Kick-off: assistive arm on a mobile base

We run assistive-technology trials in care homes and clinics, and we build our own field equipment. The trial teams need a six-axis arm with a sensing gripper, on a mobile base, that hands a drink to a seated person. We will build five a year.

What it must do
- Carry 1 kg: a bottle 78 mm across and 256 mm tall, held still at any reach for as long as the user needs.
- Hand it over 600 to 900 mm above the floor, at least 300 mm beyond the base's front edge.
- Notice a hand near the gripper and feel the bottle being taken. Raw readings go to a laptop by USB; that lead must come away if someone catches it.
- After a stop or power loss, keep its pose and its grip. Nothing restarts by itself.
- Drive at 0.4 m/s, also sideways along a bed, and turn on the spot. Detect obstacles on all four sides.
- Drive for an hour on its own batteries, which change with the arm in place.

Limits
- Base within 850 x 650 mm, leads excluded. Whole robot under 50 kg. It must not tip at any reach.
- Dry rooms with level, hard floors.
- The arm's 24 V supply and the computer stay in a cabinet, on a tether.
- Our other tools fit ISO 9409-1-50-4-M6.
- Our camera rides at the front, tilted up towards the user, on M4 screws.

Money and upkeep
Aim for €30,000 a robot in parts and work, and €12,000 for all tooling. Our technicians repair on site with hand tools, so gripper and joints must come off as units.

Our workshop turns, mills, routes, welds, folds sheet and prints plastics. Regular suppliers offer forging, casting, moulding, extrusion, spinning, grinding, laser cutting, plating, springs, gears and electronics.

**Design reasoning**

## Where the bottle has to go

I stand the arm near the middle of the base, 391 mm behind its front edge, with the shoulder 433 mm above the floor. The links are 350 and 305 mm long, and the bottle sits 305 mm beyond the wrist. At 900 mm the straight links rise 467 mm and reach √(655² − 467²) = 459 mm. With the gripper level, the bottle is then 764 mm from the arm's axis, or 373 mm beyond the base.

The worst load comes with everything stretched level and the bottle 960 mm out. I estimate 1.3 kg for the upper arm, 3.9 for the elbow, 1.0 for the forearm, 2 for the wrist, 2 for the gripper and 1 for the bottle. Times their distances, that is 0.23 + 1.37 + 0.50 + 1.31 + 1.64 + 0.96 = 6.0 kg m, so 59 N m at the shoulder. The same sum gives 23 N m at the elbow and about 6.2 N m at the wrist bend. The arm may dwell there, so these count against continuous ratings.

## Two drives in one ball

One housing for each axis is simpler to machine. But a large drive is 68 mm long and a small one 53 mm. Set in line at elbow and wrist, they push the load outward, and the shoulder has to carry that. I put two drives at right angles in each ball instead, so that their axes meet. The balls are 150, 150 and 115 mm across.

Each drive is a cartridge with a frameless motor, a short strain wave gear, a crossed roller bearing, a brake and two encoders. One large cartridge for all four big axes would save parts, but its gear is rated 35 N m against 59. So the shoulder bend gets the next gear size:

- Shoulder bend: 0.7 N m x 160 x 0.65 = 73 N m from the motor, rated 70.
- Elbow: 0.37 x 160 x 0.65 = 38 N m, rated 35.
- Wrist bend: 0.12 x 100 x 0.65 = 7.8 N m, rated 7.

The shoulder keeps the large cartridge's brake, encoders and rotor bearings, which saves spares. That brake holds 0.5 x 160 = 80 N m.

At five robots a year the cartridge parts are turned. Gear, bearing and wave generator must share one centre, so those seats are ground. Ball housings are turned from bar, and each cartridge seat is bored on an angle plate. The covers are spun.

## Links that lie beside the joints

The upper arm runs beside the balls, so shoulder and elbow can fold past it. Milling a closed link from solid means two halves and a seam. I choose hollow sand castings in A356, which need only patterns and core boxes. The upper arm's waist is 60 x 25 mm with 4.5 mm walls, about 7,300 mm³ in bending. The shoulder's 90 N m peak gives 12 MPa there.

Each large hub slides over a hard-anodised adapter. Two M6 screws draw it tight, and one 8 mm pin sets the angle. A technician can part the arm there with a hex key. Friction carries an estimated 95 N m against the 90 N m peak. That is thin, so the pin stands behind it and the controller keeps to 70; slip is to be tested.

## A grip that stays shut and feels a hand

A spring-closed gripper also holds without power, but it grips every object with whatever force the spring has left. I use two lead screws of 2 mm pitch, which lock themselves. One small gearmotor turns both through a belt: 2π x 0.35 x 0.14 N m / 2 mm = 154 N, shared by two jaws. At 60 N a pad and 0.7 friction, the pads hold 84 N against the bottle's 10 N. They open to 90 mm. Each jaw has its own rail and screw, so the jaws pass each other and the pads can meet.

A force sensor alone notices a hand only after contact. Each finger therefore carries seven copper electrodes, six on its back and tip and one in the soft pad, read by capacitance. Fingers, palm and sleeve are printed in nylon powder, since moulds for ten fingers a year would eat the tooling money.

The gripper leaves the arm at a changer with four radial screws. Behind it is the ISO flange for the other tools.

## A base that can sidestep

Two driven wheels with castors are cheaper, but they can't move sideways. Turning first needs a clear circle beside the bed, 2 x (√(353² + 253²) + 22) = 913 mm across the deck's rounded corners. Steered wheels need a second motor each. Four mecanum wheels need only four motors.

The rollers on the ground lie across the line to the robot's middle. Each then pushes with a lever of (285 + 234)/√2 = 367 mm when the base turns. With the wheel hands swapped it would be 36 mm.

The wheels stand 234 mm to either side of the middle. At 209 mm the base would resist a sideways lift with 45 x 9.81 x 0.192 = 85 N m, less than the shoulder's 90 N m peak. A bearing block 55 mm long fills the room between motor and wheel, and sets the axle's two bearings 45 mm apart.

The wheels are 152 mm across and turn at 65 rpm, which gives 0.52 m/s. Their 5 N m gives 66 N each. Starting 45 kg at 0.5 m/s² with 3% rolling loss takes about 36 N in all.

The frame is laser-cut aluminium plate on eight M8 rods, which needs no welding jig. The 5 mm deck is full of slots, so an 8 mm backing plate leads the arm's moment to four of the rods. Four ultrasonic sensors stand on printed mounts in the slots. The front mount has a sloping shelf for the camera.

## Wires through turning joints

Power and CAN run inside the hollow axes, where nobody can catch them. Over 170° of travel, 94 mm of free wire twists 1,810° a metre, and the 80 mm at the wrist bend about 2,130°; the chosen wire bears 2,500. Each axis keeps its own short tail with a plug, so a joint comes off without rewiring. Along the links, only the USB lead runs outside. It is strapped to the forearm and parts at a plug by the gripper.

A stop cuts motor and brake power, so the brakes close. It also drops the wheels' relays, which lay the motors on a brake resistor. A restart needs a reset.

## Building and servicing it

Wheels, motors, battery stops and wiring go on the floor plate, then posts, shelf and deck. Cartridges and balls are built on the bench. The shoulder is bolted to the deck before the deck goes on its posts. Upper arm, elbow, forearm, wrist and gripper follow.

Two flat packs lie under one strap, whose screws are reached through the deck's slots. Each pack is lifted over its end stop and drawn out at the rear.

## Check against the brief

- 1 kg at any reach: met on calculated ratings. Shoulder 59 of 70 N m, elbow 23 of 35, wrist bend 6.2 of 7. The wrist has least in hand and rests on estimated masses, so the gripper is to be weighed. Heat in the shoulder's motor bridge is to be tested.
- Handover zone: met, 373 mm beyond the base at 900 mm, the worst height, or 325 mm beyond a bumper 48 mm deep.
- Sensing a hand: to be tested with users. Feeling the bottle taken rests on each pad's one electrode; if a pull doesn't show there, it must be split. The joints have no torque sensors, so only the fingers feel contact. The controller therefore lets no part of the arm move faster than 0.25 m/s, which is 14° a second at full stretch. It holds every joint to its rated torque and stops on a jump in motor current, to keep links from crushing anyone. Rated torque could still press down with (70 + 59) / 0.96 = 134 N at the bottle, against 65 N on a face in ISO/TS 15066. So the jump that stops a joint has to be worked out; the force left is to be measured.
- USB lead: missed below the strap. A tug by the gripper parts it; the force is to be tested. Caught lower down, the lead pulls at its strap on the forearm, so it needs a second such plug on the laptop's side of the strap. Just there the lead winds round the forearm. Where a stiff pair of plugs clears elbow and upper arm, over 170° of roll each way, has to be worked out.
- Pose and grip after a stop: met by brakes (80 N m against 59 at the shoulder, 20 against 6.2 at the wrist) and self-locking screws (84 N against 10, which leaves room for creep in the foam). The arm's power and the wheels' relays then both wait for the reset of a safety relay in the supply cabinet. The wheels have no parking brakes, which suits level floors only.
- Driving: 0.52 m/s, sideways and on the spot, met. The controller holds it to 0.4 m/s, for which the bumper is sized. The wheels are unsprung, so uneven floors will cost grip.
- Obstacles: missed for feet. There is one sensor on each side; they look out 262 mm above the floor, so coverage of low things and at the corners is to be tested. Feet lie lower, so a contact bumper round the base must drop the wheels' relays and give way until the base stands. Its section, switches and fixing have to be worked out. It has 48 mm; if a third won't squeeze and 0.03 s of switching takes 12 mm, 20 are left, which from 0.4 m/s takes 0.4² / (2 x 0.020) = 4 m/s². That is near the limit of the rollers' grip, so it is to be tested. The brake resistor, whose pull fades as the wheels slow, must be sized for it.
- One hour: met with new packs, 12 Ah / 10.5 A = 1.1 h at full current. Below 10.5 Ah a pack must be replaced. They change with the arm in place.
- Size: 760 x 550 mm over plates and sensors, met. The bumper's 48 mm all round the plates make it 846 x 646 mm, of 850 x 650.
- Mass: 45 kg estimated, without the bumper. That may add 4 kg at most, so the whole robot is to be weighed.
- Tipping: met at rest. With roller contact at its innermost, 217 mm from the middle, 45 kg resists with 45 x 9.81 x 0.217 = 96 N m against 59. A hard lift sideways, at the shoulder's 90 N m peak, would all but use that up, so the controller holds the shoulder to 70, and such a lift is to be tested. A hard stop at the bumper tips the base too, so the controller lets it drive only with the arm drawn in; how far in has to be worked out.
- Tether, 24 V, ISO flange and camera screws: met. Supply and computer stay outside, the flange has four M6 threads on a 50 mm circle, and the camera's shelf faces 58° up, with six M4 screws.
- Repair as units with hand tools: met by the changer, adapters and plugs (four M3 screws at the gripper, four M6 at the elbow, six M3 at the wrist, four M8 under the shoulder and two M6 between it and the upper arm).
- Cost and tooling: not costed; quotes have to be held against €30,000 and €12,000 before release. Sand castings, plate on rods, printed covers and shared cartridge parts serve them.

## Toes and a caught lead

The bumper with its contact stop and the second plug in the USB lead aren't in the model that follows yet. Both hold up its release.

design.py (build123d, millimetres) builds the pieces and their assembly, and ends with product, the parts list, where each made piece names the folder of its shop programs. Its other words: bodies: what moves as one, the first standing still; joins: how the copies of a body hold; joints: a tree, each at 0 in the pose drawn; couples: gears, screws, belts and cables; rolls: how it runs on the floor; cables: drawn only; order: each copy with the way it comes from, and how far; show: about six seconds of the product at work; along: threaded on before the wire is fixed; yearly: how many are made in a year; spec: the ratings, loads, sizes and flows of such a product; drives: what moves each axis; tools: tool points with their payload; harnesses: wires and cables with their ends, holds and runs, cut to length. Part 1 of 5:

FILE: design.py
"""Assistive six-axis ball-joint arm with a sensing gripper, on a mecanum base."""

import functools
import math
from bisect import bisect
from collections import defaultdict, namedtuple
from itertools import accumulate
from types import SimpleNamespace as Sizes

from build123d import *


# ---- Axes. Angles count from the arm standing straight up.
POSE = dict(A1=-9, A2=44, A3=-78, A4=28, A5=-62, A6=-18)
TRAVEL = dict(A1=170, A2=170, A3=155, A4=170, A5=170, A6=170)  # the controller also keeps the links and the gripper off the base and each other
ARM_X, SHOULDER_H, UPPER_L, FORE_L, FLANGE_Z = 16, 205, 350, 305, 75
SLIP, SNUG, TIGHT, EDGE = 0.04, 0.01, 0.02, 0.3  # play of a pilot and of a ground one, interference of a press fit, broken edge
PITCH = {2: 0.4, 2.5: 0.45, 3: 0.5, 4: 0.7, 5: 0.8, 6: 1, 8: 1.25, 12: 1, 30: 1.5}
DRILL_POINT = 140

# ---- Drive cartridges, two in each ball. Heights run along the axis from the ball's centre; rings are (bore, outside, width), phases (wire, pitch, amps)
LARGE = Sizes(
    name="Large", ratio=160, rated=35, peak=64, phases=("AWG22", 1.2, 4), ball_d=150, hollow_r=41, board_z=15,
    seat_z=61, body_d=73, spline_d=70, flange_d=86, flange_pcd=79, ring_t=1.5, cap_t=4.5, neck_d=71, screw=3, cap_screw_l=12,
    bearing=(50, 66, 8), bearing_z=65, seal=(55, 63, 4), face_z=79,
    pilot_d=30, link_pcd=41, link_screw=5, link_grip=8, dowel=(4, 10), tie_pcd=54,
    gear_z=49.5, spline_w=6, spline_pcd=62, spline_screws=12, spline_screw_l=16, cup_d=51, ring_bore=54, disc_d=53, disc_t=3,
    boss=(16, 32, 3), boss_pcd=24, boss_screws=9, boss_screw=(4, 12), wave_bore=20, wave_pcd=26, wave_t=4.5, wave_screw=(3, 8),
    stator=(35, 50, 10), stator_z=35.5, rotor_bore=20, carrier_d=55, carrier_z=28, lead_d=5,
    rear_bearing=(17, 26, 5), front_bearing=(12, 18, 4), shaft_flange_d=33, tube_bore=10, tube_z=11,
    brake_d=40, brake_z=21, brake_pcd=46, brake_screw=2.5, armature_d=36, reader_screw_l=16, ring_d=26, ring_w=3)
SMALL = Sizes(
    name="Small", ratio=100, rated=7, peak=19, phases=("AWG22", 1.2, 1.5), ball_d=115, hollow_r=33, board_z=10,
    seat_z=47, body_d=52, spline_d=50, flange_d=63, flange_pcd=57, ring_t=2.5, cap_t=3, neck_d=48, screw=2.5, cap_screw_l=10,
    bearing=(30, 41, 5), bearing_z=52, seal=(34, 42, 3), face_z=62,
    pilot_d=16, link_pcd=24, link_screw=3, link_grip=5, dowel=(2.5, 6), tie_pcd=40,
    gear_z=39.5, spline_w=4.5, spline_pcd=44, spline_screws=6, spline_screw_l=12, cup_d=35.5, ring_bore=37, disc_d=34, disc_t=2.5,
    boss=(11, 23, 2), boss_pcd=17, boss_screws=6, boss_screw=(3, 8), wave_bore=14, wave_pcd=19, wave_t=3, wave_screw=(2, 6),
    stator=(26, 38, 7), stator_z=29, rotor_bore=15, carrier_d=41, carrier_z=22, lead_d=4,
    rear_bearing=(12, 21, 5), front_bearing=(8, 12, 3.5), shaft_flange_d=24, tube_bore=6.4, tube_z=9,
    brake_d=30, brake_z=16.5, brake_pcd=34, brake_screw=2, armature_d=27, reader_screw_l=12, ring_d=22, ring_w=2.5)
# A2 lifts the whole arm. It has the next size of gear and a wider motor, on the large cartridge's brake, encoders and rotor bearings
HEAVY = Sizes(**vars(LARGE) | dict(
    name="Shoulder", rated=70, peak=90, phases=("AWG20", 1.5, 6),
    seat_z=55.5, body_d=88, spline_d=85, flange_d=100, flange_pcd=94, ring_t=6, cap_t=4, neck_d=80, cap_screw_l=16,
    bearing=(60, 76, 8), bearing_z=66, seal=(65, 73, 4), face_z=80, link_grip=7,
    gear_z=47.5, spline_w=7, spline_pcd=75, cup_d=63.5, ring_bore=67, disc_d=63,
    boss=(20, 40, 3), boss_pcd=30, boss_screw=(5, 12), wave_bore=24, wave_pcd=30,
    stator=(52, 68, 8), rotor_bore=36, shaft_flange_d=42, bell_d=73, bell_z=30.5, rooms=((62, 26), (75, 30))))
SHOULDER_WINDOW = Sizes(d=52, y=38, depth=12)  # in the floor under the board, where A2's rooms break through it
TIP_ROOM = (4, 1.5)  # in A2's output flange, under the screws that reach through its adapter's thin floor
LARGE.kin, SMALL.kin, HEAVY.kin = LARGE, SMALL, LARGE  # the other cartridge of its ball, with which it shares those pieces
CAP_SCREWS, LINK_SCREWS, WAVE_SCREWS = 8, 6, 4
WINDING_H, DISC_LIP, PILOT_H, NOSE_H, BRAKE_FLANGE_T, TUBE_STEP, LINER_T = 3, 1.5, 2.5, 2, 1.5, 0.8, 0.3
SKIRT_LAP, STATOR_STEP, LINER_FLARE, GUARD_PAST = 3, 0.7, 0.7, 2.5
BRAKE_ANGLES, READER_ANGLES, LEAD_ANGLE, DOWEL_ANGLE, TIE_ANGLE, POST_ANGLE = (210, 330), (72, 108), 20, 150, 90, 30
COVER_WALL, COVER_PLAY, SPIGOT_H, SPIGOT_WALL, POLE_FLAT_D, COVER_SCREW = 2, 0.15, 8, 5, 24, (2, 6)
JOINT_BOARD, JOINT_BOARD_PCD, BOARD_T, BOARD_HOLE = (40, 102), 90, 1.6, 3.2
BUS_EAR = Sizes(r=16.5, w=10, bar=3, slot=(4, 1.6))  # on the joint board's inner edge
DRIVER_H, THERMAL_PAD = 3.5, (16, 11, 0.7)  # the bridge chip's package, JEDEC MO-166
HEAT_BRIDGE = Sizes(x0=-8, foot_x=17, x1=28, w=18, t=6, screws=10, screw=(3, 30))  # lengths from the chip's middle, outward
WRIST_BRIDGE = Sizes(x0=26, foot_x=43.7, r=50.2, y0=-6, y1=15, t=4, screw_x=46.5, screw_ys=(-2.5, 7.5), screw=(2.5, 25))  # from the board's middle
HEAT_SINK = Sizes(w=19, h=14, base=2.5, fins=6, fin_t=1, foot_h=DRIVER_H + 0.1, foot_w=11)

# ---- Pedestal
PEDESTAL_D, PEDESTAL_BORE, PEDESTAL_H, PEDESTAL_TOP_D, PEDESTAL_ROOF, PEDESTAL_BLEND = 138, 100, 112, 116, 12, 6
FOOT_D, FOOT_T, FOOT_PCD, FOOT_DOWEL = 178, 14, 158, (6, 12)
FOOT_SLOT_L = 8  # in the deck, for the second dowel
FLAT_X, FLAT_Z, SOCKET_PLATE, SOCKET_PLATE_Z, SOCKET_WINDOW, SOCKET_SCREWS = 56, 16, (76, 56, 8), 72, (60, 42, 7), (68, 46)
SOCKETS = dict(can_in=(-20, 8), can_out=(-1, 8), power=(19, 8), service=(-12, -12))

# ---- Links. Rows are (along, near side, far side, -half width, half width, fullness).
HUB = Sizes(d=98, z0=71, z1=125, edge=10, core_d=82, mouth_d=72)
WRIST_HUB = Sizes(d=74, z0=56, z1=100, edge=9, core_d=62, mouth_d=52)
FORE_HUB_TOP, RECESS_PLAY, HUB_FLOOR, CAST_WALL, CAST_STOCK, CAP_T, NECK_BLEND = 118, 2, 7, 4.5, 2, 2.5, 6
TIE_POST_H, TIE_Z, CAP_SEAT = 20, 20, 5
ADAPTER_D, ADAPTER_BORE, ADAPTER_TOP, ADAPTER_FLOOR, ADAPTER_PLAY, ADAPTER_LEAD = 86, 64, 97, 6, 0.09, (0.7, 2.5)
LOCK_Z, LOCK_ANGLE, LOCK_SCREW, LOCK_RECESS = 88.5, 17, (6, 12), (11, 3.5)
LINK_DOWEL, LINK_DOWEL_PCD, LINK_DOWEL_OUT, NOTCH_PLAY, LUG_D, LUG_H, LUG_BLEND = (8, 14), 75, 6, 0.06, 15, 12, 2
UPPER_PIN_ANGLE, FORE_PIN_ANGLE = 180, 0  # in line with the lock screws' pull, on the side that the beam's duct leaves free
UPPER_ROWS = [(8, 95, 123, -46, 46, 4), (50, 96, 123, -42, 42, 4), (110, 98, 123, -33, 33, 4), (175, 98, 123, -30, 30, 4),
              (240, 98, 123, -33, 33, 4), (300, 96, 123, -42, 42, 4), (342, 95, 123, -46, 46, 4)]
FORE_ROWS = [(104, -33, 44, -43, 43, 2.8), (130, -22, 47, -41, 41, 3.2), (170, 3, 57, -35, 35, 3.6), (210, 29, 74, -31, 31, 3.6),
             (245, 50, 89, -29, 29, 3.6), (275, 60, 96, -31, 31, 3.4), (299, 61, 97, -33, 33, 3.2)]

# ---- Tool flange (ISO 9409-1-50-4-M6) and gripper. x is up the bottle, y along the jaws' travel, z from the wrist's centre.
TOOL_D, TOOL_PCD, TOOL_RECESS, TOOL_PIN, TOOL_FLOOR = 63, 50, 31.5, (6, 12), 5
DIAMOND = Sizes(d=TOOL_PIN[0] - SNUG, land=1.2, across=4.6, lead=0.8)  # the head of the changer's pin
CHANGER_D, CHANGER_SEAM, CHANGER_TOP, CHANGER_LOCK_Z, CHANGER_LOCKS, CHANGER_LOCK = 85, 82, 93, 86, 4, (3, 16)
CHANGER_BORE, CHANGER_PILOT, CHANGER_FLOOR, CHANGER_SCREWS, CHANGER_PIN, CHANGER_PIN_AT = 14, 64, 83.5, (40, 63), (4, 10), (36.5, 20)
GRIPPER_PORT = (52, 18)
GRIPPER_BASE, END_PLATE_T, END_PLATE_W, END_PLATE_TOP, END_SCREW_X, RAIL_SCREW_X = (52, 95, 8), 6, 70, 207, 12, 16
GRIPPER_BOARD, GRIPPER_BOARD_SCREWS, GRIPPER_STANDOFF = (80, 88), (42, 79), 15
SCREW_D, SCREW_X, SCREW_Z, GRIP_MOTOR_Z, NUT_D, NUT_L, SCREW_BEARING = 8, 10, 198, 150, 14, 10, (5, 11, 5)
RAIL = Sizes(x=20, z=168, l=94, w=12, h=8, waist=10, pitch=25, screws=4, plate_t=6, shoulder=1.5)  # miniature profile rail 12
CARRIAGE = Sizes(w=27, l=45.4, block_l=32.4, h=13, gap=3, screws=20)
GRIP_MOTOR = Sizes(d=22, l=66, boss=10, pcd=17, shaft=4)
PULLEY_D, PULLEY_W, BELT_W, LEAD = 12.2, 7.6, 6, 2
JAW_STROKE, JAW = 45, Sizes(x0=0.5, x1=35, y0=-15, floor=9)  # y from its carriage's middle
JAW_POST = Sizes(w=8, y0=4, y1=31, top=216, screw_ys=(9.5, 18.5))  # carries the finger
TONGUE = Sizes(w=24, seat=223, top=228, play=0.5)  # the finger's foot on that post
PALM_GAP, PALM_SEAM, PALM_SCREW_XS = 0.5, 0.2, (0, -20)
BAND_X, USB_D, USB_PLUG_X, USB_BOOT, USB_BOOT_D = (226, 258), 4, 57, 24, 5  # the fingers' data lead, and its strap on the forearm
USB_GRIP, USB_SHELL, USB_SHELL_FREE, USB_SOCKET, USB_TAIL = (16, 8, 18), (12, 4.5, 12), 3, (17, 10, 22), 8  # the shell of USB series A
USB_TIE_Z, USB_SADDLE_H, TIE_BAND = 104, 9, (2.5, 1)
SLEEVE_ROWS = [(90, -61, 61, -47, 47, 3.5), (115, -63, 63, -49, 49, 3.5), (138, -66, 66, -50, 50, 3.5),
               (168, -66, 66, -50, 50, 3.5), (195, -66, 66, -48, 48, 3.8), (211, -65, 65, -45, 45, 4)]
SLEEVE_WALL, SLEEVE_EDGE, SLEEVE_SCREW_Z, SLEEVE_PORT_Z, SLEEVE_PORT_D, USB_WINDOW, USB_Z = 2, 5, 178, 172, 8, (10, 14), 119
CABLE_HOOK = Sizes(slit_z=182, slit_w=4, z0=197, z1=210, tie_z=205, x=51, t=3)  # on the sleeve's crown, for a finger's cable
LIGHT_Z, LIGHT_W, LIGHT_T, LIGHT_LOOP_D = 149, 8, 2.5, 20
FINGER_Z, FINGER_H, FINGER_BACK_H, FINGER_EDGE, FINGER_T, FINGER_WALL = 213, 86, 46, 9, 26, 3
FINGER_FOOT, FINGER_CUFF, FINGER_KNUCKLE, FINGER_TIP, TIP_SCALE = 9, 232, 335, 360, 0.5
FINGER_BOARD, FINGER_BOARD_Z, FINGER_BOARD_SCREWS, FINGER_TIE = (72, 96), 284, (62, 86), (19, 59, 236)
PAD, PAD_PORT, FOIL_T, FOIL_GAP, BAND_W, BAND_T, BAND_ZS = (52, 90, 3), 5, 0.05, 2.5, 21, 0.8, (268, 308)
SKIN_T = 1
BOTTLE_D, BOTTLE_H, BOTTLE_Z, BOTTLE_BELOW, BOTTLE_NECK, BOTTLE_BEAD, BOTTLE_CAP = 78, 256, 305, 104, 34, (231, 5), (40, 16)

# ---- Base
BASE_L, BASE_W, BASE_CORNER, NOTCH, SIDE_NOTCH, SIDE_NOTCH_DEPTH, END_NOTCH = 750, 550, 22, 35, 190, 60, 116
PLATE_T, FLOOR_Z, SHELF_Z, SHELF_L, SHELF_T, DECK_Z = 5, 48, 150, 330, 4, 228
BACKING_T, BACKING_W, BACKING_ARM = 8, 190, 28
SIDE_POST, END_POST, POST_L, POST_HOLE = (142, 220), (344, 98), 205, 8.5
SLOT_W, SLOT_PITCH, SLOT_X, SLOT_Y, SLOT_ROWS, SLOT_WEB, DECK_HOLES = 6.6, 20, 310, 200, 7, 18, Sizes(x=-120, pitch=18, d=8)
WHEEL_X, WHEEL_Y, WHEEL_R, WHEEL_WINDOW = 285, 234, 76, (150, 78)  # the window clears the bolts' heads by 2
WHEEL_GAP, WHEEL_PLATE_T, WHEEL_BORE, WHEEL_PCD, WHEEL_BOLTS, SPACER_D = 52, 2, 24, 47.5, 6, 60
ROLLERS, ROLLER_R, ROLLER_L, ROLLER_END_D, ROLLER_ANGLE, ROLLER_SLEEVE = 15, 66.5, 47, 14.6, 45, (4.2, 6, 50)
ROLLER_CORE = (6.2, 8, 49.5)
TAB_R, TAB_ROOT, TAB_BEND_R = 4.5, 59, 2
WHEEL_HUB = Sizes(flange_t=9, spigot=8, d=25, l=26)
AXLE_D, AXLE_COLLAR, AXLE_L, AXLE_BEARING, KEY, KEY_RISE = 12, (16, 4), 104, (12, 28, 8), (4, 20), 1.8
BLOCK_W, BLOCK_T, BLOCK_LIP, BLOCK_SCREWS, KEEPER_PCD, END_FLOAT = 44, 55, 2, 28, 35, 0.1
COUPLING_D, COUPLING_HUB, SPIDER_T, COUPLING_NOSE = 30, 11, 10, 3
BRACKET_W, BRACKET_T, BRACKET_SCREWS = 50, 8, 38
WHEEL_MOTOR = Sizes(gear_d=42, gear_l=35, d=54, l=43, boss=22, pcd=32, shaft=8, shaft_l=19)
SENSOR_H, SENSOR_THREAD, SENSOR_HEAD_D, SENSOR_FRONT, SENSOR_HEAD_L, SENSOR_BACK, SENSOR_TAIL = 34, 30, 47.5, 70, 32, 22, 22
SENSOR_CABLE_D, GROMMET_D, GROMMETS = 3.5, 8, ((0, -128), (0, 128), (195, 0), (-195, 0))
MOUNT = Sizes(w=48, h=58, t=8, foot_w=74, foot_d=20, foot_t=7, screws=58, inset=5)
HOOD = Sizes(w=104, h=66, roof=52, slope=32, t=5, set_back=22, screws=(35, 20), tie_tail=26)
DUCT_W, DUCT_H, DUCT_WALL, DUCT_PITCH, DUCT_SLOT, SIDE_DUCT, END_DUCT = 30, 50, 1.5, 12.5, 6, (420, 160), (280, 228)  # length, offset
BATTERY, BATTERIES, BATTERY_X = (181, 140, 38), 2, 112
BATTERY_TAB, BATTERY_TABS, BATTERY_WAY = (6.3, 8, 0.8), dict(plus=18, minus=43), (21, 105)  # the way out: sideways, and its height over the ground
STRAP_X, STRAP_W, STRAP_T, STRAP_EAR = 183, 30, 2, 36  # behind the shelf, with its screws under two slots of the deck
BATTERY_PLAY, BATTERY_STOP, STOP_FENCE, STOP_SCREWS, BATTERY_PAD, PAD_SQUEEZE = 0.5, (8, 120, 15), (70, 52), 90, (STRAP_W, 25, 6), 1.8
BASE_BOARD, BASE_BOARD_X, BASE_BOARD_SCREWS, BASE_STANDOFF = (130, 120), -105, (120, 110), 10
PANEL = Sizes(x=64, y=-213, w=76, h=48, top_w=54, top_h=78, wing=26, t=4, foot=16, foot_t=5, screws=56)
METER, METER_Z, GAUGE, GAUGE_Z, BUTTON_D, BUTTON_Z, FUSE_X, FUSE_ZS = (44, 22), 62, (46, 11), 34, 12, 15, 52, (12, 27, 42)
HOLDER = Sizes(w=62, h=80, t=6, z=74, back=9, lug=6, socket_y=22, socket_z=34)
HOLDER_TUBE = Sizes(w=12, wall=1.5, l=HOLDER.h + 0.3)
HOLDER_HORN = Sizes(y=18, w=6, h=10, l=16, t=3.5)  # the charging lead is tied to it
DSUB = Sizes(screws=25, flange_t=1, post_h=6, post_l=10, shell=(16.4, 8), shoulder=30, l=42)  # IEC 60807-3, shell size 1
SHELF_PAD, SHELF_PADS, SHELF_PORT, SHELF_PORT_BORE, SHELF_PORT_Y = (38, 76, 1.5), ((-82, -173), (-18, -173)), 22, 18, 105

# ---- Middles of the sockets on the boards; on the joint board as radius and angle for the first axis
JOINT_PLUGS = dict(motor=(29.5, -26), encoder=(27, -63), bus=(30, 84), brake=(27, -134))
JOINT_DRIVERS, BASE_DRIVERS = (((34, 9), -90), ((-34, -9), 90)), (((-26, -24), 180), ((-26, 24), 180))  # the bridge chips' places and angles
GRIPPER_PLUGS = dict(bus=(-22, -25), motor=(2, -37), finger=(33, -14), light=(33, 14))
FINGER_PLUGS = dict(gripper=(6, 32), electrodes=(0, -26))
BASE_PLUGS = {"supply": (56, -38), "panel": (6, -52), "data": (6, -40), "charge": (35, -10), "front left wheel": (-56, -20), "front right wheel": (-56, 20), "rear left wheel": (-25, -50),
              "rear right wheel": (-25, 50), "left": (57, -10), "right": (57, 38), "rear": (57, 22), "front": (-56, 0), "frame": (57, 6)}

# ---- Standard parts: head (diameter, height, key), nut (across flats, height), washer (bore, outside, thickness)
CAP_HEAD = {2: (3.8, 2, 1.5), 2.5: (4.5, 2.5, 2), 3: (5.5, 3, 2.5), 4: (7, 4, 3), 5: (8.5, 5, 4), 6: (10, 6, 5), 8: (13, 8, 6)}
BUTTON_HEAD = {3: (5.7, 1.65, 2), 4: (7.6, 2.2, 2.5), 5: (9.5, 2.75, 3), 6: (10.5, 3.3, 4)}
SUNK_HEAD = 2.24
NUT = {3: (5.5, 2.4), 4: (7, 3.2), 6: (10, 5.2), 8: (13, 6.8), 30: (36, 5)}
WASHER, SCREW_WASHER = (8.4, 16, 1.6), {3: ("Large", "ISO7093", (3.2, 9, 0.8)), 4: ("Small", "ISO7092", (4.3, 8, 0.5))}
CLEAR = {2: 2.4, 2.5: 2.9, 3: 3.4, 4: 4.5, 5: 5.5, 6: 6.6, 8: 9}

# ---- Sizes that follow from those above
for s in (LARGE, SMALL, HEAVY):
    s.ring_top = s.seat_z + s.ring_t
    s.bearing_top = s.bearing_z + s.bearing[2]
    s.cup_top = s.bearing_z - DISC_LIP
    s.disc_top = s.cup_top + s.disc_t
    s.boss_z = s.cup_top - s.boss[2]
    s.stator_top = s.stator_z + s.stator[2]
    s.floor_z = s.stator_z - WINDING_H - 0.5
    s.rear_z = s.floor_z - 1 - s.rear_bearing[2]
    s.front_z = s.gear_z + NOSE_H - s.front_bearing[2]
    s.tube_d = s.front_bearing[0] - SNUG / 2
    s.tail_z = s.tube_z + s.ring_w
    s.brake_seat = s.carrier_z - BRAKE_FLANGE_T
    s.reader_z = s.floor_z - s.reader_screw_l
    s.head_z = s.ring_top - s.screw - EDGE
    s.lead_r = (s.kin.stator[1] - s.lead_d) / 2 - STATOR_STEP
    s.liner_z = (s.tube_z + s.kin.face_z + PILOT_H - 1) / 2
    s.spigot_r = s.ball_d / 2 - COVER_WALL - COVER_PLAY
HEAT_BRIDGE.z, WRIST_BRIDGE.z = (s.board_z + BOARD_T + DRIVER_H + THERMAL_PAD[2] for s in (LARGE, SMALL))
AXLE_H = WHEEL_R - FLOOR_Z
WHEEL_FACE = WHEEL_GAP / 2 + WHEEL_PLATE_T
HUB_NOSE = WHEEL_HUB.spigot - WHEEL_FACE
AXLE_END = HUB_NOSE - 0.5
COLLAR_Z = -WHEEL_FACE - WHEEL_HUB.l
BLOCK_Z = COLLAR_Z - AXLE_COLLAR[1] - BLOCK_T
SPIDER_Z = BLOCK_Z + BLOCK_LIP - COUPLING_NOSE - COUPLING_HUB - SPIDER_T / 2
MOTOR_Z = SPIDER_Z - SPIDER_T / 2 - COUPLING_HUB - 1 - BRACKET_T
KEY_Z = (AXLE_END + COLLAR_Z) / 2
TAB_Y = ROLLER_SLEEVE[2] / 2 / math.cos(math.radians(ROLLER_ANGLE)) - WHEEL_GAP / 2  # where a tab's inner face meets the plate's
TAB_REACH = WHEEL_GAP / 2 / math.sin(math.radians(ROLLER_ANGLE)) - ROLLER_SLEEVE[2] / 2  # from there to the roller's axis
TAB_SETBACK = TAB_BEND_R * math.tan(math.radians(ROLLER_ANGLE / 2))
END_PLATE_Y = GRIPPER_BASE[1] / 2
GRIPPER_TOP = CHANGER_TOP + GRIPPER_BASE[2]
JAW_Z0 = RAIL.z + CARRIAGE.h
JAW_H = JAW_POST.top - JAW_Z0
JAW_SHOULDER = END_PLATE_TOP + PALM_GAP - JAW_Z0
JAW_OPEN = JAW_STROKE - BOTTLE_D / 2
JAW_Y = JAW_STROKE / 2 - JAW_OPEN
JAW.y1 = END_PLATE_Y - JAW_STROKE / 2
FINGER_Y = BOTTLE_D / 2 + SKIN_T + FOIL_T + PAD[2] + BOARD_T
FINGER_SCREWS = [Vector(RAIL.x, JAW_Y + y, TONGUE.seat) for y in JAW_POST.screw_ys]
PALM_X, PALM_Y, PALM_Z = RAIL.x + JAW_POST.w / 2 + PALM_GAP, END_PLATE_Y + END_PLATE_T + PALM_GAP, SLEEVE_ROWS[-1][0]
THUMB_L = DSUB.shoulder - DSUB.flange_t - 2
PULLEY_Y = END_PLATE_Y + END_PLATE_T + 0.5
UP = (Align.CENTER, Align.CENTER, Align.MIN)
DOWN = (Align.CENTER, Align.CENTER, Align.MAX)
X, Y, Z = Vector(1, 0, 0), Vector(0, 1, 0), Vector(0, 0, 1)
USB_FACE = Plane((USB_Z - USB_BOOT - USB_GRIP[2], 0, USB_PLUG_X), x_dir=Y, z_dir=-X)
USB_END = USB_FACE.origin.X - USB_SHELL_FREE - USB_SOCKET[2] - USB_TAIL


# ================================================================ Features

# Like holes: their mouths, the way in, kind (drill, tap, ream), counterbore (diameter, depth) and countersink's diameter.
Holes = namedtuple("Holes", "mouths along d depth kind blind head sink", defaults=("drill", False, None, 0))


def polar(r, angle, z=0):
    return Vector(r * math.cos(math.radians(angle)), r * math.sin(math.radians(angle)), z)


def bolt_circle(pcd, count, z, start=0):
    return [polar(pcd / 2, start + 360 * k / count, z) for k in range(count)]


def corners(length, width, z=0):
    return [Vector(i * length / 2, j * width / 2, z) for i, j in ((1, 1), (-1, 1), (-1, -1), (1, -1))]


def tapped(mouths, along, m, grip):
    """Blind threads for screws that enter by grip."""
    return Holes(mouths, along, m, math.ceil(2 * (grip + 1.5 * PITCH[m])) / 2, "tap", True)


def head_depth(holes):
    return holes.head[1] if holes.head else 0


def pilot_drill(holes):
    """Diameter and full depth of the drill that comes before a tap or reamer."""
    less, deeper = (PITCH[holes.d], 2 * PITCH[holes.d]) if holes.kind == "tap" else (0.2, 0.6) if holes.kind == "ream" else (0, 0)
    return holes.d - less, holes.depth + deeper * holes.blind


def drill(*patterns):
    """Cuts patterns of holes in the part that is being built."""
    for holes in patterns:
        d, depth = pilot_drill(holes)
        with Locations(*[Plane(mouth, z_dir=holes.along) for mouth in holes.mouths]):
            Cylinder(holes.d / 2, holes.depth, align=UP, mode=Mode.SUBTRACT)
            if holes.blind:
                Cylinder(d / 2, depth, align=UP, mode=Mode.SUBTRACT)
                with Locations((0, 0, depth)):
                    Cone(d / 2, 0, d / 2 / math.tan(math.radians(DRILL_POINT / 2)), align=UP, mode=Mode.SUBTRACT)
            if holes.head:
                Cylinder(holes.head[0] / 2, holes.head[1], align=UP, mode=Mode.SUBTRACT)
            if holes.sink:
                with Locations((0, 0, head_depth(holes))):
                    Cone(holes.sink / 2, holes.d / 2, (holes.sink - holes.d) / 2, align=UP, mode=Mode.SUBTRACT)


def contour(*points):
    """A closed outline from corners (u, v, chamfer, radius of the arc that ends there), as points (u, v, radius)."""
    points, out = [(*p, 0, 0)[:4] for p in points], []
    for before, (u, v, size, arc), after in zip(points[-1:] + points, points, points[1:] + points[:1]):
        for other in (before, after) if size else (None,):
            step = size / math.dist(other[:2], (u, v)) if size else 0
            out.append((u + step * (other[0] - u), v + step * (other[1] - v), 0) if size else (u, v, arc))
    return out


def blend(corner, before, after, radius):
    """The two corners of a contour that round an outside corner between two directions."""
    reach = radius * math.tan(math.radians(before.get_angle(after) / 2))
    start, end = corner - before * reach, corner + after * reach
    return (start.X, start.Y), (end.X, end.Y, 0, -radius)


def outline(points, plane=Plane.XZ):
    """The sketch inside a contour; on the XZ plane it is the half section of a turned piece."""
    with BuildSketch(plane) as sketch:
        with BuildLine():
            for a, b in zip(points, points[1:] + points[:1]):
                RadiusArc(a[:2], b[:2], b[2]) if b[2] else Line(a[:2], b[:2])
        make_face()
    return sketch.sketch


def ring(bore, d, z0, z1, mode=Mode.ADD):
    """Adds or cuts a plain ring or disc about z."""
    revolve(outline(contour((bore / 2, z0), (d / 2, z0), (d / 2, z1), (bore / 2, z1))), Axis.Z, mode=mode)


def block(x0, x1, y0, y1, z0, z1, mode=Mode.ADD):
    with Locations(((x0 + x1) / 2, (y0 + y1) / 2, (z0 + z1) / 2)):
        Box(abs(x1 - x0), abs(y1 - y0), abs(z1 - z0), mode=mode)


def hexagon(across_flats, z):
    with BuildSketch(Plane.XY.offset(z)) as sketch:
        RegularPolygon(across_flats / 2, 6, major_radius=False)
    return sketch.sketch


def rise(radius, r):
    """Height of a sphere at the distance r from its axis."""
    return math.sqrt(radius**2 - r**2)


def loft_section(x, y0, y1, z0, z1, n, mid, slope, side):
    """The outline across X at x: y0 to y1 wide at height mid, z0 to z1 high. n: 2 an ellipse, 3 full, 6 nearly square; (above, below) if they differ. Both halves lean in from mid by slope, the draft."""
    y, half, edges = (y0 + y1) / 2, (y1 - y0) / 2, []
    for high, power in zip((z1 - mid, z0 - mid), n if isinstance(n, tuple) else (n, n)):
        if abs(high) < 1e-6:
            edges.append(Edge.make_line((x, y1, mid), (x, y0, mid)))
            continue
        lean = min(slope * abs(high), 0.6 * half)
        turns = [k * math.pi / 400 for k in range(401)]
        rise = [abs(math.sin(t)) ** (2 / power) if 0 < k < 400 else 0 for k, t in enumerate(turns)]
        fine = [Vector(x, y + (half - lean * r) * math.copysign(abs(math.cos(t)) ** (2 / power), math.cos(t)), mid + high * r) for t, r in zip(turns, rise)]
        run = [0, *accumulate((b - a).length for a, b in zip(fine, fine[1:]))]
        spots = [(bisect(run, s := run[-1] * k / 12) - 1, s) for k in range(1, 12)]
        points = [fine[0], *(fine[i] + (fine[i + 1] - fine[i]) * ((s - run[i]) / (run[i + 1] - run[i])) for i, s in spots), fine[-1]]
        ways = [Vector(0, -lean, way * high).normalized() * (run[-1] / 12) for way in (1, -1)]
        edges.append(Edge.make_spline(points, ways, parameters=list(range(13)), scale=False))
    return Wire([edges[side < 0], Edge.make_line((x, y0, mid), (x, y1, mid))] if side else edges)


def rounded(s, depth, how):
    """Rows that close the end s over depth: a "dome", a barrel about "y" or "z" (which narrows at its tip, for draft), or "flat" with an edge of that radius."""
    x, y0, y1, z0, z1, n, mid = s
    y, out = (y0 + y1) / 2, []
    for f in (0.12, 0.2, 0.3, 0.4, 0.5, 0.6, 0.7, 0.8, 0.87, 0.93, 0.97, 0.99, 1):
        fy, fz = {"dome": (f, f), "y": (1, f), "z": (f, 1 - (1 - f) ** 4 * 1.3), "flat": (1, 1)}[how]
        edge = abs(depth) * (1 - f) * (how == "flat")
        out.append((x + depth * (1 - math.sqrt(1 - f * f)), y + (y0 - y) * fy + edge, y + (y1 - y) * fy - edge, mid + (z0 - mid) * fz + edge, mid + (z1 - mid) * fz - edge, n, mid))
    return out


def even(rows):
    """Rows at even steps, on curves that pass through the given ones and never overshoot them: a loft through uneven sections bulges."""
    flat = [(*r[:5], *(r[5] if isinstance(r[5], tuple) else (r[5], r[5])), r[6]) for r in rows]
    steps = [math.hypot(b[0] - a[0], max(abs(v - u) for u, v in zip(a[1:5], b[1:5]))) for a, b in zip(flat, flat[1:])]
    rates = [[(v - u) / h for u, v in zip(a, b)] for a, b, h in zip(flat, flat[1:], steps)]
    slopes = [rates[0], *([2 * p * q / (p + q) if p * q > 0 else 0 for p, q in zip(a, b)] for a, b in zip(rates, rates[1:])), rates[-1]]
    out, count = [], min(max(round(sum(steps) / 15), 20), 40)
    for i in range(count):
        s, k = i * sum(steps) / (count - 1), 0
        while k < len(steps) - 1 and s > steps[k]:
            s, k = s - steps[k], k + 1
        t, h = s / steps[k], steps[k]
        r = [(1 + 2 * t) * (1 - t) ** 2 * a + t * (1 - t) ** 2 * h * p + t * t * (3 - 2 * t) * b + t * t * (t - 1) * h * q for a, b, p, q in zip(flat[k], flat[k + 1], slopes[k], slopes[k + 1])]
        out.append((*r[:5], (r[5], r[6]), r[7]))
    return out


def laid(rows, wall, start, end, past):
    rows = [(*r[:5], r[5] if len(r) > 5 else 2.5, r[6] if len(r) > 6 else (r[3] + r[4]) / 2) for r in rows]
    if wall:
        slope = lambda k, i: (rows[min(k + 1, len(rows) - 1)][i] - rows[max(k - 1, 0)][i]) / (rows[min(k + 1, len(rows) - 1)][0] - rows[max(k - 1, 0)][0])
        rows = [(r[0], *(r[i] + wall * math.hypot(1, slope(k, i)) * (1 if i % 2 else -1) for i in range(1, 5)), *r[5:]) for k, r in enumerate(rows)]
    for way, how in ((1, start), (-1, end)):
        first, rest = (rows[0], rows[1:]) if way > 0 else (rows[-1], rows[-2::-1])
        first = (first[0] + way * (wall if how else -past * bool(wall)), *first[1:])
        rows = ((rounded(first, way * max(how[0] - wall, 1), how[1]) if how else [first]) + rest)[::way]
    return even(rows)


def body(rows, wall=0.0, start=None, end=None, side=0, past=1.0, draft=1.5, at=Plane.XY):
    """A smooth solid along X through rows (x, y0, y1, z0, z1, n, mid); n and mid may be left off; mid = z0 (a flat bottom) is for solid bodies with square or dome ends only.
    start, end: (depth, "dome", "y", "z" or "flat") closes that end inside the first or last x, round or with an edge radius, and the next row lies further in than depth; None cuts it square and leaves it open.
    With wall: the room inside, which runs past an open end. side: 1 or -1 gives only what lies above or below mid; a room then reaches 1 past it, so that a half shell is the one less the other. at: where X, Y and Z lie."""
    rows = [(*r[:6], r[6] - side * bool(wall)) for r in laid(rows, wall, start, end, past)]
    near = [(rows[max(k - 1, 0)], rows[min(k + 1, len(rows) - 1)]) for k in range(len(rows))]
    steep = [min(math.hypot(1, max(abs(b[1] - a[1]), abs(b[2] - a[2])) / (b[0] - a[0])), 4) for a, b in near]
    return Solid.make_loft([at * loft_section(*r, math.tan(math.radians(draft)) * s, side) for r, s in zip(rows, steep)])


# ================================================================ Standard parts


def make_cap_screw(m, length):
    d, h, key = CAP_HEAD[m]
    with BuildPart() as screw:
        revolve(outline(contour((0, -length), (m / 2, -length, 0.12 * m), (m / 2, 0), (d / 2, 0), (d / 2, h, 0.09 * m), (0, h))), Axis.Z)
        extrude(hexagon(key, h), -0.55 * h, mode=Mode.SUBTRACT)
    return screw.part


def make_button_screw(m, length):
    d, h, key = BUTTON_HEAD[m]
    with BuildPart() as screw:
        revolve(outline(contour((0, -length), (m / 2, -length, 0.12 * m), (m / 2, 0), (d / 2, 0), (0.46 * d, 0.4 * h), (0.62 * key, h), (0, h))), Axis.Z)
        extrude(hexagon(key, h), -0.6 * h, mode=Mode.SUBTRACT)
    return screw.part


def make_sunk_screw(m, length):
    r = SUNK_HEAD * m / 2
    with BuildPart() as screw:
        revolve(outline(contour((0, -length), (m / 2, -length, 0.1 * m), (m / 2, m / 2 - r), (r, 0), (0, 0))), Axis.Z)
        extrude(hexagon(0.65 * m, 0), -0.44 * m, mode=Mode.SUBTRACT)
    return screw.part


def make_tapping_screw():
    with BuildPart() as screw:
        revolve(outline(contour((0, -9.5), (0.3, -9.5), (1.45, -7.2), (1.45, 0), (2.75, 0), (2.75, 2.4, 1), (0, 2.4))), Axis.Z)
        block(-1.4, 1.4, -0.3, 0.3, 1.1, 2.4, Mode.SUBTRACT)
        block(-0.3, 0.3, -1.4, 1.4, 1.1, 2.4, Mode.SUBTRACT)
    return screw.part


def make_nut(m):
    flats, h = NUT[m]
    with BuildPart() as nut:
        extrude(hexagon(flats, 0), h)
        revolve(outline(contour((m / 2, 0), (0.58 * flats, 0, 0.06 * flats), (0.58 * flats, h, 0.06 * flats), (m / 2, h))), Axis.Z, mode=Mode.INTERSECT)
    return nut.part


def make_locknut():
    with BuildPart() as nut:
        extrude(hexagon(NUT[4][0], 0), NUT[4][1])
        ring(0, 6.4, 0, 5)
        ring(0, 4, 0, 5, Mode.SUBTRACT)
    return nut.part


def make_dome_nut():
    with BuildPart() as nut:
        add(make_nut(8))
        revolve(outline(contour((4, 6), (6.15, 6), (6.15, 9.8), (0, 15.95, 0, -6.15), (0, 9.6), (4, 9.6))), Axis.Z)
    return nut.part


def make_washer(bore, d, t):
    with BuildPart() as washer:
        ring(bore, d, 0, t)
    return washer.part


def make_dowel(d, length):
    with BuildPart() as pin:
        Cylinder(d / 2, length, align=UP)
        chamfer(pin.edges().filter_by(GeomType.CIRCLE), 0.1 * d)
    return pin.part


def make_diamond_pin():
    """Its shank is pressed into the changer disc. Its head bears in the tool flange on two lands, which face along the pitch circle, so it only clocks
    the disc: with the pilot's play, its distance from the pilot may be 0.04 off either way."""
    (d, length), h = TOOL_PIN, DIAMOND
    with BuildPart() as pin:
        revolve(outline(contour((0, 0), (d / 2, 0, 0.1 * d), (d / 2, length / 2), (h.d / 2, length / 2), (h.d / 2, length, h.lead), (0, length))), Axis.Z)
        with BuildSketch(Plane.XY.offset(length / 2)):
            land = rise(h.d / 2, h.land / 2)
            with PolarLocations(0, 2):
                Polygon((h.across / 2, 0), (h.land / 2, -land), (d, -d), (d, d), (h.land / 2, land), align=None)
        extrude(amount=length / 2, mode=Mode.SUBTRACT)
    return pin.part


def make_standoff(length):
    with BuildPart() as standoff:
        extrude(hexagon(5.5, 0), length)
        ring(0, 3, -6, 0)
        ring(0, 3, length - 6, length, Mode.SUBTRACT)
    return standoff.part


def make_inner_ring(bore, d, width, share=0.32):
    with BuildPart() as race:
        ring(bore, bore + share * (d - bore), 0, width)
    return race.part


def make_outer_ring(bore, d, width, share=0.32):
    """With the rolling elements and shields, which lie a little below its faces."""
    inner = bore + share * (d - bore) + 0.1
    with BuildPart() as race:
        ring(max(inner + 0.8, d - share * (d - bore)), d, 0, width)
        ring(inner, d, EDGE, width - EDGE)
    return race.part


# ================================================================ Ball modules

# A ball's two cartridges, in the housing's frame: z along the axis, y toward the cover.
END_DRIVE = Rot(135, 0, 0)
SIDE_DRIVE = Rot(0, 0, 180) * END_DRIVE
HEAT_BRIDGES = [Pos(*at, HEAT_BRIDGE.z + HEAT_BRIDGE.t) * Rot(0, 0, angle + 90) * Rot(180, 0, 0) for at, angle in JOINT_DRIVERS]
WRIST_BRIDGES = [Pos(0, 0, WRIST_BRIDGE.z + WRIST_BRIDGE.t) * Rot(0, 0, angle + 90) * Rot(180, 0, 0) for _, angle in JOINT_DRIVERS]


def way(frame, direction):
    return (frame * Pos(direction)).position - frame.position


def spot(frame, *point):
    return (frame * Pos(*point)).position


def moved(frame, patterns):
    return [h._replace(mouths=[spot(frame, m) for m in h.mouths], along=way(frame, h.along)) for h in patterns]


def cover_screw_seats(s):
    return [Plane(p, z_dir=(p.X, p.Y, 0)) for p in bolt_circle(s.ball_d - 1, 4, SPIGOT_H - 3, 45)]


def ball_housing_profile(s):
    r, pole = s.ball_d / 2, -rise(s.hollow_r, POLE_FLAT_D / 2)
    inside = r - COVER_WALL - SPIGOT_WALL
    return contour((0, -r), (r, 0, 0, -r), (s.spigot_r, 0), (rise(s.spigot_r, SPIGOT_H), SPIGOT_H, 0.6), (inside, SPIGOT_H, 0.5), (inside, 0),
                   (s.hollow_r, 0), (POLE_FLAT_D / 2, pole, 0, s.hollow_r), (0, pole))


def ball_housing_holes(s):
    """For the board's standoffs and the heat bridges, and for the cover."""
    _, seats, holes, (m, length) = heat_bridges(s.kin)
    feet = [spot(seat, p + Z * holes.depth) for seat in seats for p in holes.mouths]
    return ([tapped(bolt_circle(JOINT_BOARD_PCD, 4, 0, 45), -Z, 3, 6), tapped(feet, -Z, m, length + head_depth(holes) - holes.depth)],
            [Holes([p.origin - p.z_dir], -p.z_dir, COVER_SCREW[0], SPIGOT_WALL + 1.5, "tap") for p in cover_screw_seats(s)])


def cartridge_holes(s):
    return [tapped(bolt_circle(s.flange_pcd, CAP_SCREWS, s.seat_z, 22.5), -Z, s.screw, s.cap_screw_l - s.ring_t - s.cap_t)]


def cartridge_rooms(s):
    """Round the motor carrier: diameter and height of each floor."""
    return s.rooms if s is HEAVY else [(s.carrier_d + 2, s.carrier_z)]


def cartridge_seat(s):
    with BuildPart() as seat:
        ring(0, s.ball_d, s.seat_z, s.ball_d / 2)
        r, bottom = s.body_d / 2, s.gear_z - s.spline_w - 1
        revolve(outline(contour((0, bottom), (r, bottom), (r, s.seat_z - 0.5), (r + 0.5, s.seat_z), (0, s.seat_z))), Axis.Z)
        for d, z in cartridge_rooms(s):
            ring(0, d, z, s.seat_z)
    return seat.part


def make_ball_housing(s):
    floor, cover = ball_housing_holes(s)
    with BuildPart() as housing:
        revolve(outline(ball_housing_profile(s)), Axis.Z)
        for drive, size in ((END_DRIVE, s.kin), (SIDE_DRIVE, s)):
            add(drive * cartridge_seat(size), mode=Mode.SUBTRACT)
            drill(*moved(drive, cartridge_holes(size)))
        if s is HEAVY:
            with Locations((0, SHOULDER_WINDOW.y)):
                Cylinder(SHOULDER_WINDOW.d / 2, SHOULDER_WINDOW.depth, align=(Align.CENTER, Align.CENTER, Align.MAX), mode=Mode.SUBTRACT)
        drill(*floor, *cover)
    return housing.part


def ball_cover_profile(s):
    r, inside = s.ball_d / 2, s.ball_d / 2 - COVER_WALL
    return contour((inside, 0, 0, inside), (r, 0), (0, r, 0, -r), (0, inside))


def ball_cover_holes(s):
    m = COVER_SCREW[0]
    return [Holes([p.origin + p.z_dir * 0.5], -p.z_dir, CLEAR[m], COVER_WALL + 1, sink=SUNK_HEAD * m + 1) for p in cover_screw_seats(s)]


def make_ball_cover(s):
    with BuildPart() as cover:
        revolve(outline(ball_cover_profile(s)), Axis.Z)
        drill(*ball_cover_holes(s))
    return cover.part


def make_joint_board():
    with BuildPart() as board:
        ring(*JOINT_BOARD, 0, BOARD_T)
        with BuildSketch():
            with PolarLocations(BUS_EAR.r + BUS_EAR.w / 2, 2, JOINT_PLUGS["bus"][1]):
                RectangleRounded(BUS_EAR.w, BUS_EAR.w, 1.5)  # ears to which the bus is tied
        extrude(amount=BOARD_T)
        fillet([e for e in board.edges().filter_by(Axis.Z) if abs(math.hypot(e.center().X, e.center().Y) - JOINT_BOARD[0] / 2) < TIGHT and abs(e.center().Y) > BUS_EAR.r], 1)
        with BuildSketch():
            with PolarLocations(BUS_EAR.r + BUS_EAR.bar + BUS_EAR.slot[1] / 2, 2, JOINT_PLUGS["bus"][1]):
                SlotOverall(*BUS_EAR.slot, rotation=90)
            h = WRIST_BRIDGE
            with PolarLocations(0, 2), Locations((h.foot_x - 0.5, (h.y0 + h.y1) / 2)):
                RectangleRounded(h.r, h.y1 - h.y0 + 2, 1, align=(Align.MIN, Align.CENTER))  # notches for the feet of the wrist's heat bridges
        extrude(amount=BOARD_T, mode=Mode.SUBTRACT)
        drill(Holes(bolt_circle(JOINT_BOARD_PCD, 4, 0, 45), Z, BOARD_HOLE, BOARD_T))
    return board.part


def heat_bridge_holes():
    h = HEAT_BRIDGE
    return [Holes([Vector((h.foot_x + h.x1) / 2, k * h.screws / 2) for k in (-1, 1)], Z, CLEAR[3], h.t + h.z, head=(6, 3.5))]


def make_heat_bridge():
    """Leads a bridge chip's heat over the board's edge into the ball's housing, with 3.5 K/W. It lies on its back."""
    h = HEAT_BRIDGE
    with BuildPart() as bridge:
        block(h.x0, h.x1, -h.w / 2, h.w / 2, 0, h.t + h.z)
        fillet(bridge.edges().filter_by(Axis.Z), 2)
        block(h.x0, h.foot_x, -h.w, h.w, h.t, h.t + h.z, Mode.SUBTRACT)
        drill(*heat_bridge_holes())
    return bridge.part


def wrist_bridge_holes():
    h = WRIST_BRIDGE
    return [Holes([Vector(h.screw_x, -y) for y in h.screw_ys], Z, CLEAR[h.screw[0]], h.t + h.z)]

def make_wrist_heat_bridge():
    """Leads a bridge chip's heat through a notch in the board into the small ball's housing, with 3.5 K/W. It lies on its back."""
    h = WRIST_BRIDGE
    with BuildPart() as bridge:
        block(h.x0, h.r + 1, -h.y1, -h.y0, 0, h.t + h.z)
        Cylinder(h.r, h.t + h.z, rotation=(0, 0, 180), align=UP, mode=Mode.INTERSECT)
        fillet(bridge.edges().filter_by(Axis.Z), 1.5)
        block(h.x0, h.foot_x, -h.r, h.r, h.t, h.t + h.z, Mode.SUBTRACT)
        drill(*wrist_bridge_holes())
    return bridge.part


def heat_bridges(s):
    """A ball's heat bridge: the piece, its two seats, its holes and their screw."""
    if s is LARGE:
        return "Heat bridge", HEAT_BRIDGES, heat_bridge_holes()[0], HEAT_BRIDGE.screw
    return "Wrist heat bridge", WRIST_BRIDGES, wrist_bridge_holes()[0], WRIST_BRIDGE.screw


def make_pad(size):
    with BuildPart() as pad:
        Box(*size, align=UP)
    return pad.part


def make_heat_sink():
    """Straddles a bridge chip, and is bonded to its metal back and to the board."""
    h = HEAT_SINK
    with BuildPart() as sink:
        with GridLocations(0, h.w - h.fin_t, 1, 2):
            Box(h.foot_w, h.fin_t, h.foot_h, align=UP)
        with Locations((0, 0, h.foot_h)):
            Box(h.w, h.w, h.base, align=UP)
            with GridLocations((h.w - h.fin_t) / (h.fins - 1), 0, h.fins, 1):
                Box(h.fin_t, h.w, h.h, align=UP)
    return sink.part


def motor_carrier_profile(s):
    bearing, stator, flange_z = (s.rear_bearing[1] - TIGHT / 2) / 2, s.stator[1] / 2 + TIGHT, s.gear_z - s.spline_w
    body, neck = (s.spline_d - TIGHT) / 2, s.carrier_d / 2
    wall = [(neck, s.bell_z), (s.bell_d / 2, s.bell_z, 0.5), (s.bell_d / 2, flange_z)] if s is HEAVY else [(neck, flange_z)]
    return contour((bearing, s.carrier_z, EDGE), (neck, s.carrier_z, 0.5), *wall, (body, flange_z, 0.5),
                   (body, s.gear_z, EDGE), (stator, s.gear_z, EDGE), (stator, s.stator_z), (stator - STATOR_STEP, s.stator_z), (stator - STATOR_STEP, s.floor_z),
                   (bearing - 1.2, s.floor_z), (bearing - 1.2, s.floor_z - 1), (bearing, s.floor_z - 1))


def brake_screws(s, angles, z):
    return [polar(s.brake_pcd / 2, angle, z) for angle in angles]


def motor_carrier_holes(s):
    wall = s.floor_z - s.carrier_z
    return [Holes(bolt_circle(s.spline_pcd, s.spline_screws, s.gear_z), -Z, s.screw, s.spline_w, "tap"),
            Holes(brake_screws(s, BRAKE_ANGLES + READER_ANGLES, s.carrier_z), Z, s.brake_screw, wall, "tap"),
            Holes([polar(s.lead_r, LEAD_ANGLE, s.carrier_z)], Z, s.lead_d, wall, sink=s.lead_d + 1)]


def make_motor_carrier(s):
    with BuildPart() as carrier:
        revolve(outline(motor_carrier_profile(s)), Axis.Z)
        drill(*motor_carrier_holes(s))
    return carrier.part


def rotor_shaft_profile(s):
    bore, tail, seat = s.front_bearing[0] / 2 + 0.5, (s.rear_bearing[0] + TIGHT / 2) / 2, (s.rotor_bore + TIGHT) / 2
    flange, nose, front = s.shaft_flange_d / 2, (s.wave_bore - SNUG) / 2, (s.front_bearing[1] - TIGHT / 2) / 2
    shoulder = (s.kin.rotor_bore + TIGHT) / 2
    over_floor = [(shoulder, s.floor_z + 1), (seat, s.floor_z + 1, 0.5)] if seat > shoulder else []
    return contour((bore, s.tail_z), (tail, s.tail_z, EDGE), (tail, s.floor_z - 1), (shoulder, s.floor_z - 1, EDGE), *over_floor, (seat, s.stator_top),
                   (flange, s.stator_top, EDGE), (flange, s.gear_z, EDGE), (nose, s.gear_z), (nose, s.gear_z + NOSE_H, EDGE),
                   (front, s.gear_z + NOSE_H, EDGE), (front, s.front_z), (bore, s.front_z))


def rotor_shaft_holes(s):
    mouths, (m, length) = bolt_circle(s.wave_pcd, WAVE_SCREWS, s.gear_z), s.wave_screw
    return [tapped(mouths, -Z, m, length - s.wave_t) if s.wave_pcd < s.rotor_bore else Holes(mouths, -Z, m, s.gear_z - s.stator_top, "tap")]


def make_rotor_shaft(s):
    with BuildPart() as shaft:
        revolve(outline(rotor_shaft_profile(s)), Axis.Z)
        drill(*rotor_shaft_holes(s))
    return shaft.part


def spline_ring_profile(s):
    """Its skirt centres the circular spline and the motor carrier, and is the cartridge's pilot in the ball. Its spigot centres the bearing cap."""
    bore, body, spigot, bottom = s.ring_bore / 2, (s.body_d - SLIP) / 2, (s.bearing[1] - SNUG) / 2, s.gear_z + s.spline_w
    relief, skirt, hem = s.bearing[1] / 2 - 3, s.spline_d / 2, s.gear_z - SKIRT_LAP
    inside = [(relief, s.bearing_z), (relief, s.ring_top), (bore, s.ring_top)] if relief > bore else [(bore, s.bearing_z)]
    return contour((bore, bottom, EDGE), (skirt, bottom), (skirt, hem, EDGE), (body, hem, EDGE), (body, s.seat_z), (s.flange_d / 2, s.seat_z, EDGE),
                   (s.flange_d / 2, s.ring_top, EDGE), (spigot, s.ring_top), (spigot, s.bearing_z, EDGE), *inside)


def spline_ring_holes(s):
    return [Holes(bolt_circle(s.flange_pcd, CAP_SCREWS, s.ring_top, 22.5), -Z, CLEAR[s.screw], s.ring_t),
            Holes(bolt_circle(s.spline_pcd, s.spline_screws, s.bearing_z), -Z, CLEAR[s.screw], s.bearing_z - s.gear_z - s.spline_w,
                  head=(CAP_HEAD[s.screw][0] + 0.5, s.bearing_z - s.head_z))]


def make_spline_ring(s):
    with BuildPart() as spline_ring:
        revolve(outline(spline_ring_profile(s)), Axis.Z)
        drill(*spline_ring_holes(s))
    return spline_ring.part


def bearing_cap_profile(s, stock=0):
    """One ground bore takes spigot and bearing. Its face is ground to the measured width of its bearing, so that it nips the outer ring."""
    bearing, seal, top, flange_top = s.bearing[1] / 2, s.seal[1] / 2, s.face_z - 1, s.ring_top + s.cap_t
    return contour((bearing, s.ring_top - stock, EDGE + stock), (s.flange_d / 2, s.ring_top - stock, EDGE + stock), (s.flange_d / 2, flange_top, 0.5),
                   (s.neck_d / 2, flange_top), (s.neck_d / 2, top, 0.5), (seal, top, 0.5), (seal, top - s.seal[2]), (bearing - 2.2, top - s.seal[2]),
                   (bearing - 2.2, s.bearing_top - TIGHT), (bearing, s.bearing_top - TIGHT))


def bearing_cap_holes(s):
    return [Holes(bolt_circle(s.flange_pcd, CAP_SCREWS, s.ring_top, 22.5), Z, CLEAR[s.screw], s.cap_t)]


def make_bearing_cap(s):
    with BuildPart() as cap:
        revolve(outline(bearing_cap_profile(s)), Axis.Z)
        drill(*bearing_cap_holes(s))
    return cap.part


def output_flange_profile(s):
    """One piece with the cable tube, on which the rotor's front bearing slides (h5). The ground fits from the wave generator through tube,
    output bearing, cap and spline ring to the circular spline add up to 0.018 off centre; the gear bears 0.02 to 0.03."""
    tube, boss, seat, pilot = s.tube_d / 2, (s.boss[0] - SNUG) / 2, (s.bearing[0] + TIGHT / 2) / 2, (s.pilot_d - SLIP) / 2
    root, step, bottom, top = s.front_bearing[0] / 2 + TUBE_STEP, s.gear_z + NOSE_H + TUBE_STEP, s.boss_z + 0.5, s.face_z + PILOT_H
    return contour((s.tube_bore / 2, s.tube_z), (tube, s.tube_z, EDGE), (tube, step), (root, step, EDGE), (root, bottom), (boss, bottom, EDGE),
                   (boss, s.disc_top), (seat, s.disc_top, EDGE), (seat, s.bearing_top), (s.seal[0] / 2, s.bearing_top), (s.seal[0] / 2, s.face_z, 0.8),
                   (pilot, s.face_z), (pilot, top, 0.5), (s.tube_bore / 2, top, 1))


def output_flange_holes(s):
    tips = [p for angle in (TIE_ANGLE, POST_ANGLE) for p in bolt_circle(s.tie_pcd, 2, s.face_z, angle)]
    tip_rooms = [Holes(tips, -Z, *TIP_ROOM, blind=True)] if s is HEAVY else []
    return [tapped(bolt_circle(s.link_pcd, LINK_SCREWS, s.face_z), -Z, s.link_screw, s.link_grip), *tip_rooms,
            Holes([polar(s.link_pcd / 2, DOWEL_ANGLE, s.face_z)], -Z, s.dowel[0] - TIGHT / 2, s.dowel[1] / 2, "ream", True),
            tapped(bolt_circle(s.boss_pcd, s.boss_screws, s.disc_top, 30), Z, s.boss_screw[0], s.boss_screw[1] - s.boss[2] - s.disc_t)]


def make_output_flange(s):
    with BuildPart() as flange:
        revolve(outline(output_flange_profile(s)), Axis.Z)
        drill(*output_flange_holes(s))
    return flange.part


def clamp_disc_profile(s):
    """Its lip draws the output bearing's inner ring against the flange, and carries the link's tilting moment."""
    bore, spigot, rim, lip = s.boss[0] / 2, s.bearing[0] / 2 - 0.1, s.disc_d / 2, s.bearing_z + TIGHT
    return contour((bore, s.cup_top), (rim, s.cup_top), (rim, lip), (spigot, lip), (spigot, s.disc_top, EDGE), (bore, s.disc_top, EDGE))


def clamp_disc_holes(s):
    return [Holes(bolt_circle(s.boss_pcd, s.boss_screws, s.disc_top, 30), -Z, CLEAR[s.boss_screw[0]] - 0.2, s.disc_t)]


def make_clamp_disc(s):
    with BuildPart() as disc:
        revolve(outline(clamp_disc_profile(s)), Axis.Z)
        drill(*clamp_disc_holes(s))
    return disc.part


def make_lead_bush(s):
    """Lines the hole for the motor's leads, and takes them past the brake's armature."""
    d = s.lead_d - SLIP  # silicone fills it round the leads and keeps the grease in
    with BuildPart() as bush:
        ring(d - 2 * LINER_T, d, s.brake_z - GUARD_PAST, s.floor_z)
    return bush.part


def make_tube_liner(s):
    """Keeps the twisting wires off the steel of the hollow axis. One goes in from each end; its bell mouth rounds that end, and passes the front bearing."""
    r, end, bell = (s.tube_bore - SLIP) / 2, s.liner_z - s.tube_z, LINER_FLARE + LINER_T
    with BuildPart() as liner:
        revolve(outline(contour((r - LINER_T, 0), (r, 0), (r, end), (r + LINER_FLARE, end + LINER_FLARE, 0, LINER_FLARE), (r + LINER_FLARE, end + bell),
                                (r - LINER_T, end, 0, -bell))), Axis.Z)
    return liner.part


def make_circular_spline(s):
    with BuildPart() as spline:
        ring(s.cup_d + 0.2, s.spline_d - SNUG, s.gear_z, s.gear_z + s.spline_w)
        drill(Holes(bolt_circle(s.spline_pcd, s.spline_screws, s.gear_z), Z, CLEAR[s.screw], s.spline_w))
    return spline.part


def make_flexspline(s):
    with BuildPart() as cup:
        ring(s.boss[0], s.cup_d, s.gear_z, s.cup_top - 0.5)  # the diaphragm stands clear of the disc, so that it can flex
        ring(0, s.cup_d - 1.2, s.gear_z, s.cup_top - 1.1, Mode.SUBTRACT)
        ring(s.boss[0], s.boss[1], s.boss_z, s.cup_top)
        drill(Holes(bolt_circle(s.boss_pcd, s.boss_screws, s.boss_z, 30), Z, CLEAR[s.boss_screw[0]], s.boss[2]))
    return cup.part


def make_wave_generator(s):
    m = s.wave_screw[0]
    with BuildPart() as generator:
        ring(s.wave_bore, s.cup_d - 1.4, s.gear_z, s.gear_z + s.wave_t)
        ring(0.7 * s.cup_d, s.cup_d - 1.4, s.gear_z, s.gear_z + s.spline_w)  # flexible bearing
        drill(Holes(bolt_circle(s.wave_pcd, WAVE_SCREWS, s.gear_z + s.wave_t), -Z, CLEAR[m], s.wave_t, sink=SUNK_HEAD * m))
    return generator.part


def make_stator(s):
    bore, d, length = s.stator
    with BuildPart() as stator:
        ring(bore + 2, d - 2.4, s.stator_z - WINDING_H, s.stator_top + WINDING_H)
        with PolarLocations((bore + d) / 4, 12, LEAD_ANGLE + 15):
            Box(d / 4, 0.8, s.gear_z, align=UP, mode=Mode.SUBTRACT)  # between the coils
        ring(bore, d, s.stator_z, s.stator_top)
        if s.lead_r < bore / 2:
            with Locations(Rot(0, 0, LEAD_ANGLE)):
                block(s.lead_r - s.lead_d / 2, bore / 2 + 2, -s.lead_d / 2, s.lead_d / 2, s.stator_z - WINDING_H, s.stator_z - 1)  # outlet of the leads, behind the rotor
    return stator.part


def make_rotor(s):
    with BuildPart() as rotor:
        ring(s.rotor_bore, s.stator[0] - 1, s.stator_z, s.stator_top)
        with PolarLocations(s.stator[0] / 2, 10):
            Box(5, 0.5, s.gear_z, align=UP, mode=Mode.SUBTRACT)  # between the magnets
    return rotor.part


def make_brake_magnet(s):
    with BuildPart() as magnet:
        ring(s.rear_bearing[0] + 4, s.brake_d, s.brake_z, s.carrier_z)
        ring(s.brake_d - 1, s.brake_pcd + 6, s.brake_seat, s.carrier_z)
        ring(0, s.rear_bearing[1] + SLIP, s.rear_z, s.carrier_z, Mode.SUBTRACT)  # centres on the bearing and holds it in
        with Locations(Rot(0, 0, LEAD_ANGLE)):
            block(s.lead_r - s.lead_d / 2, s.brake_pcd, -s.lead_d / 2, s.lead_d / 2, s.brake_z, s.carrier_z, Mode.SUBTRACT)  # notch for the motor's leads
        drill(Holes(brake_screws(s, BRAKE_ANGLES + READER_ANGLES, s.brake_seat), Z, CLEAR[s.brake_screw], BRAKE_FLANGE_T))
    return magnet.part


def make_brake_armature(s):
    bore = s.rear_bearing[0] - 2 * TIGHT
    with BuildPart() as armature:
        ring(bore, s.rear_bearing[0] + 2.8, s.tail_z + s.ring_w, s.rear_z)
        ring(bore, s.armature_d, s.brake_z - 2, s.brake_z - 0.2)
    return armature.part


def make_motor_code_ring(s):
    with BuildPart() as code_ring:
        ring(s.rear_bearing[0] + 0.06, s.ring_d, s.tail_z, s.tail_z + s.ring_w)
    return code_ring.part
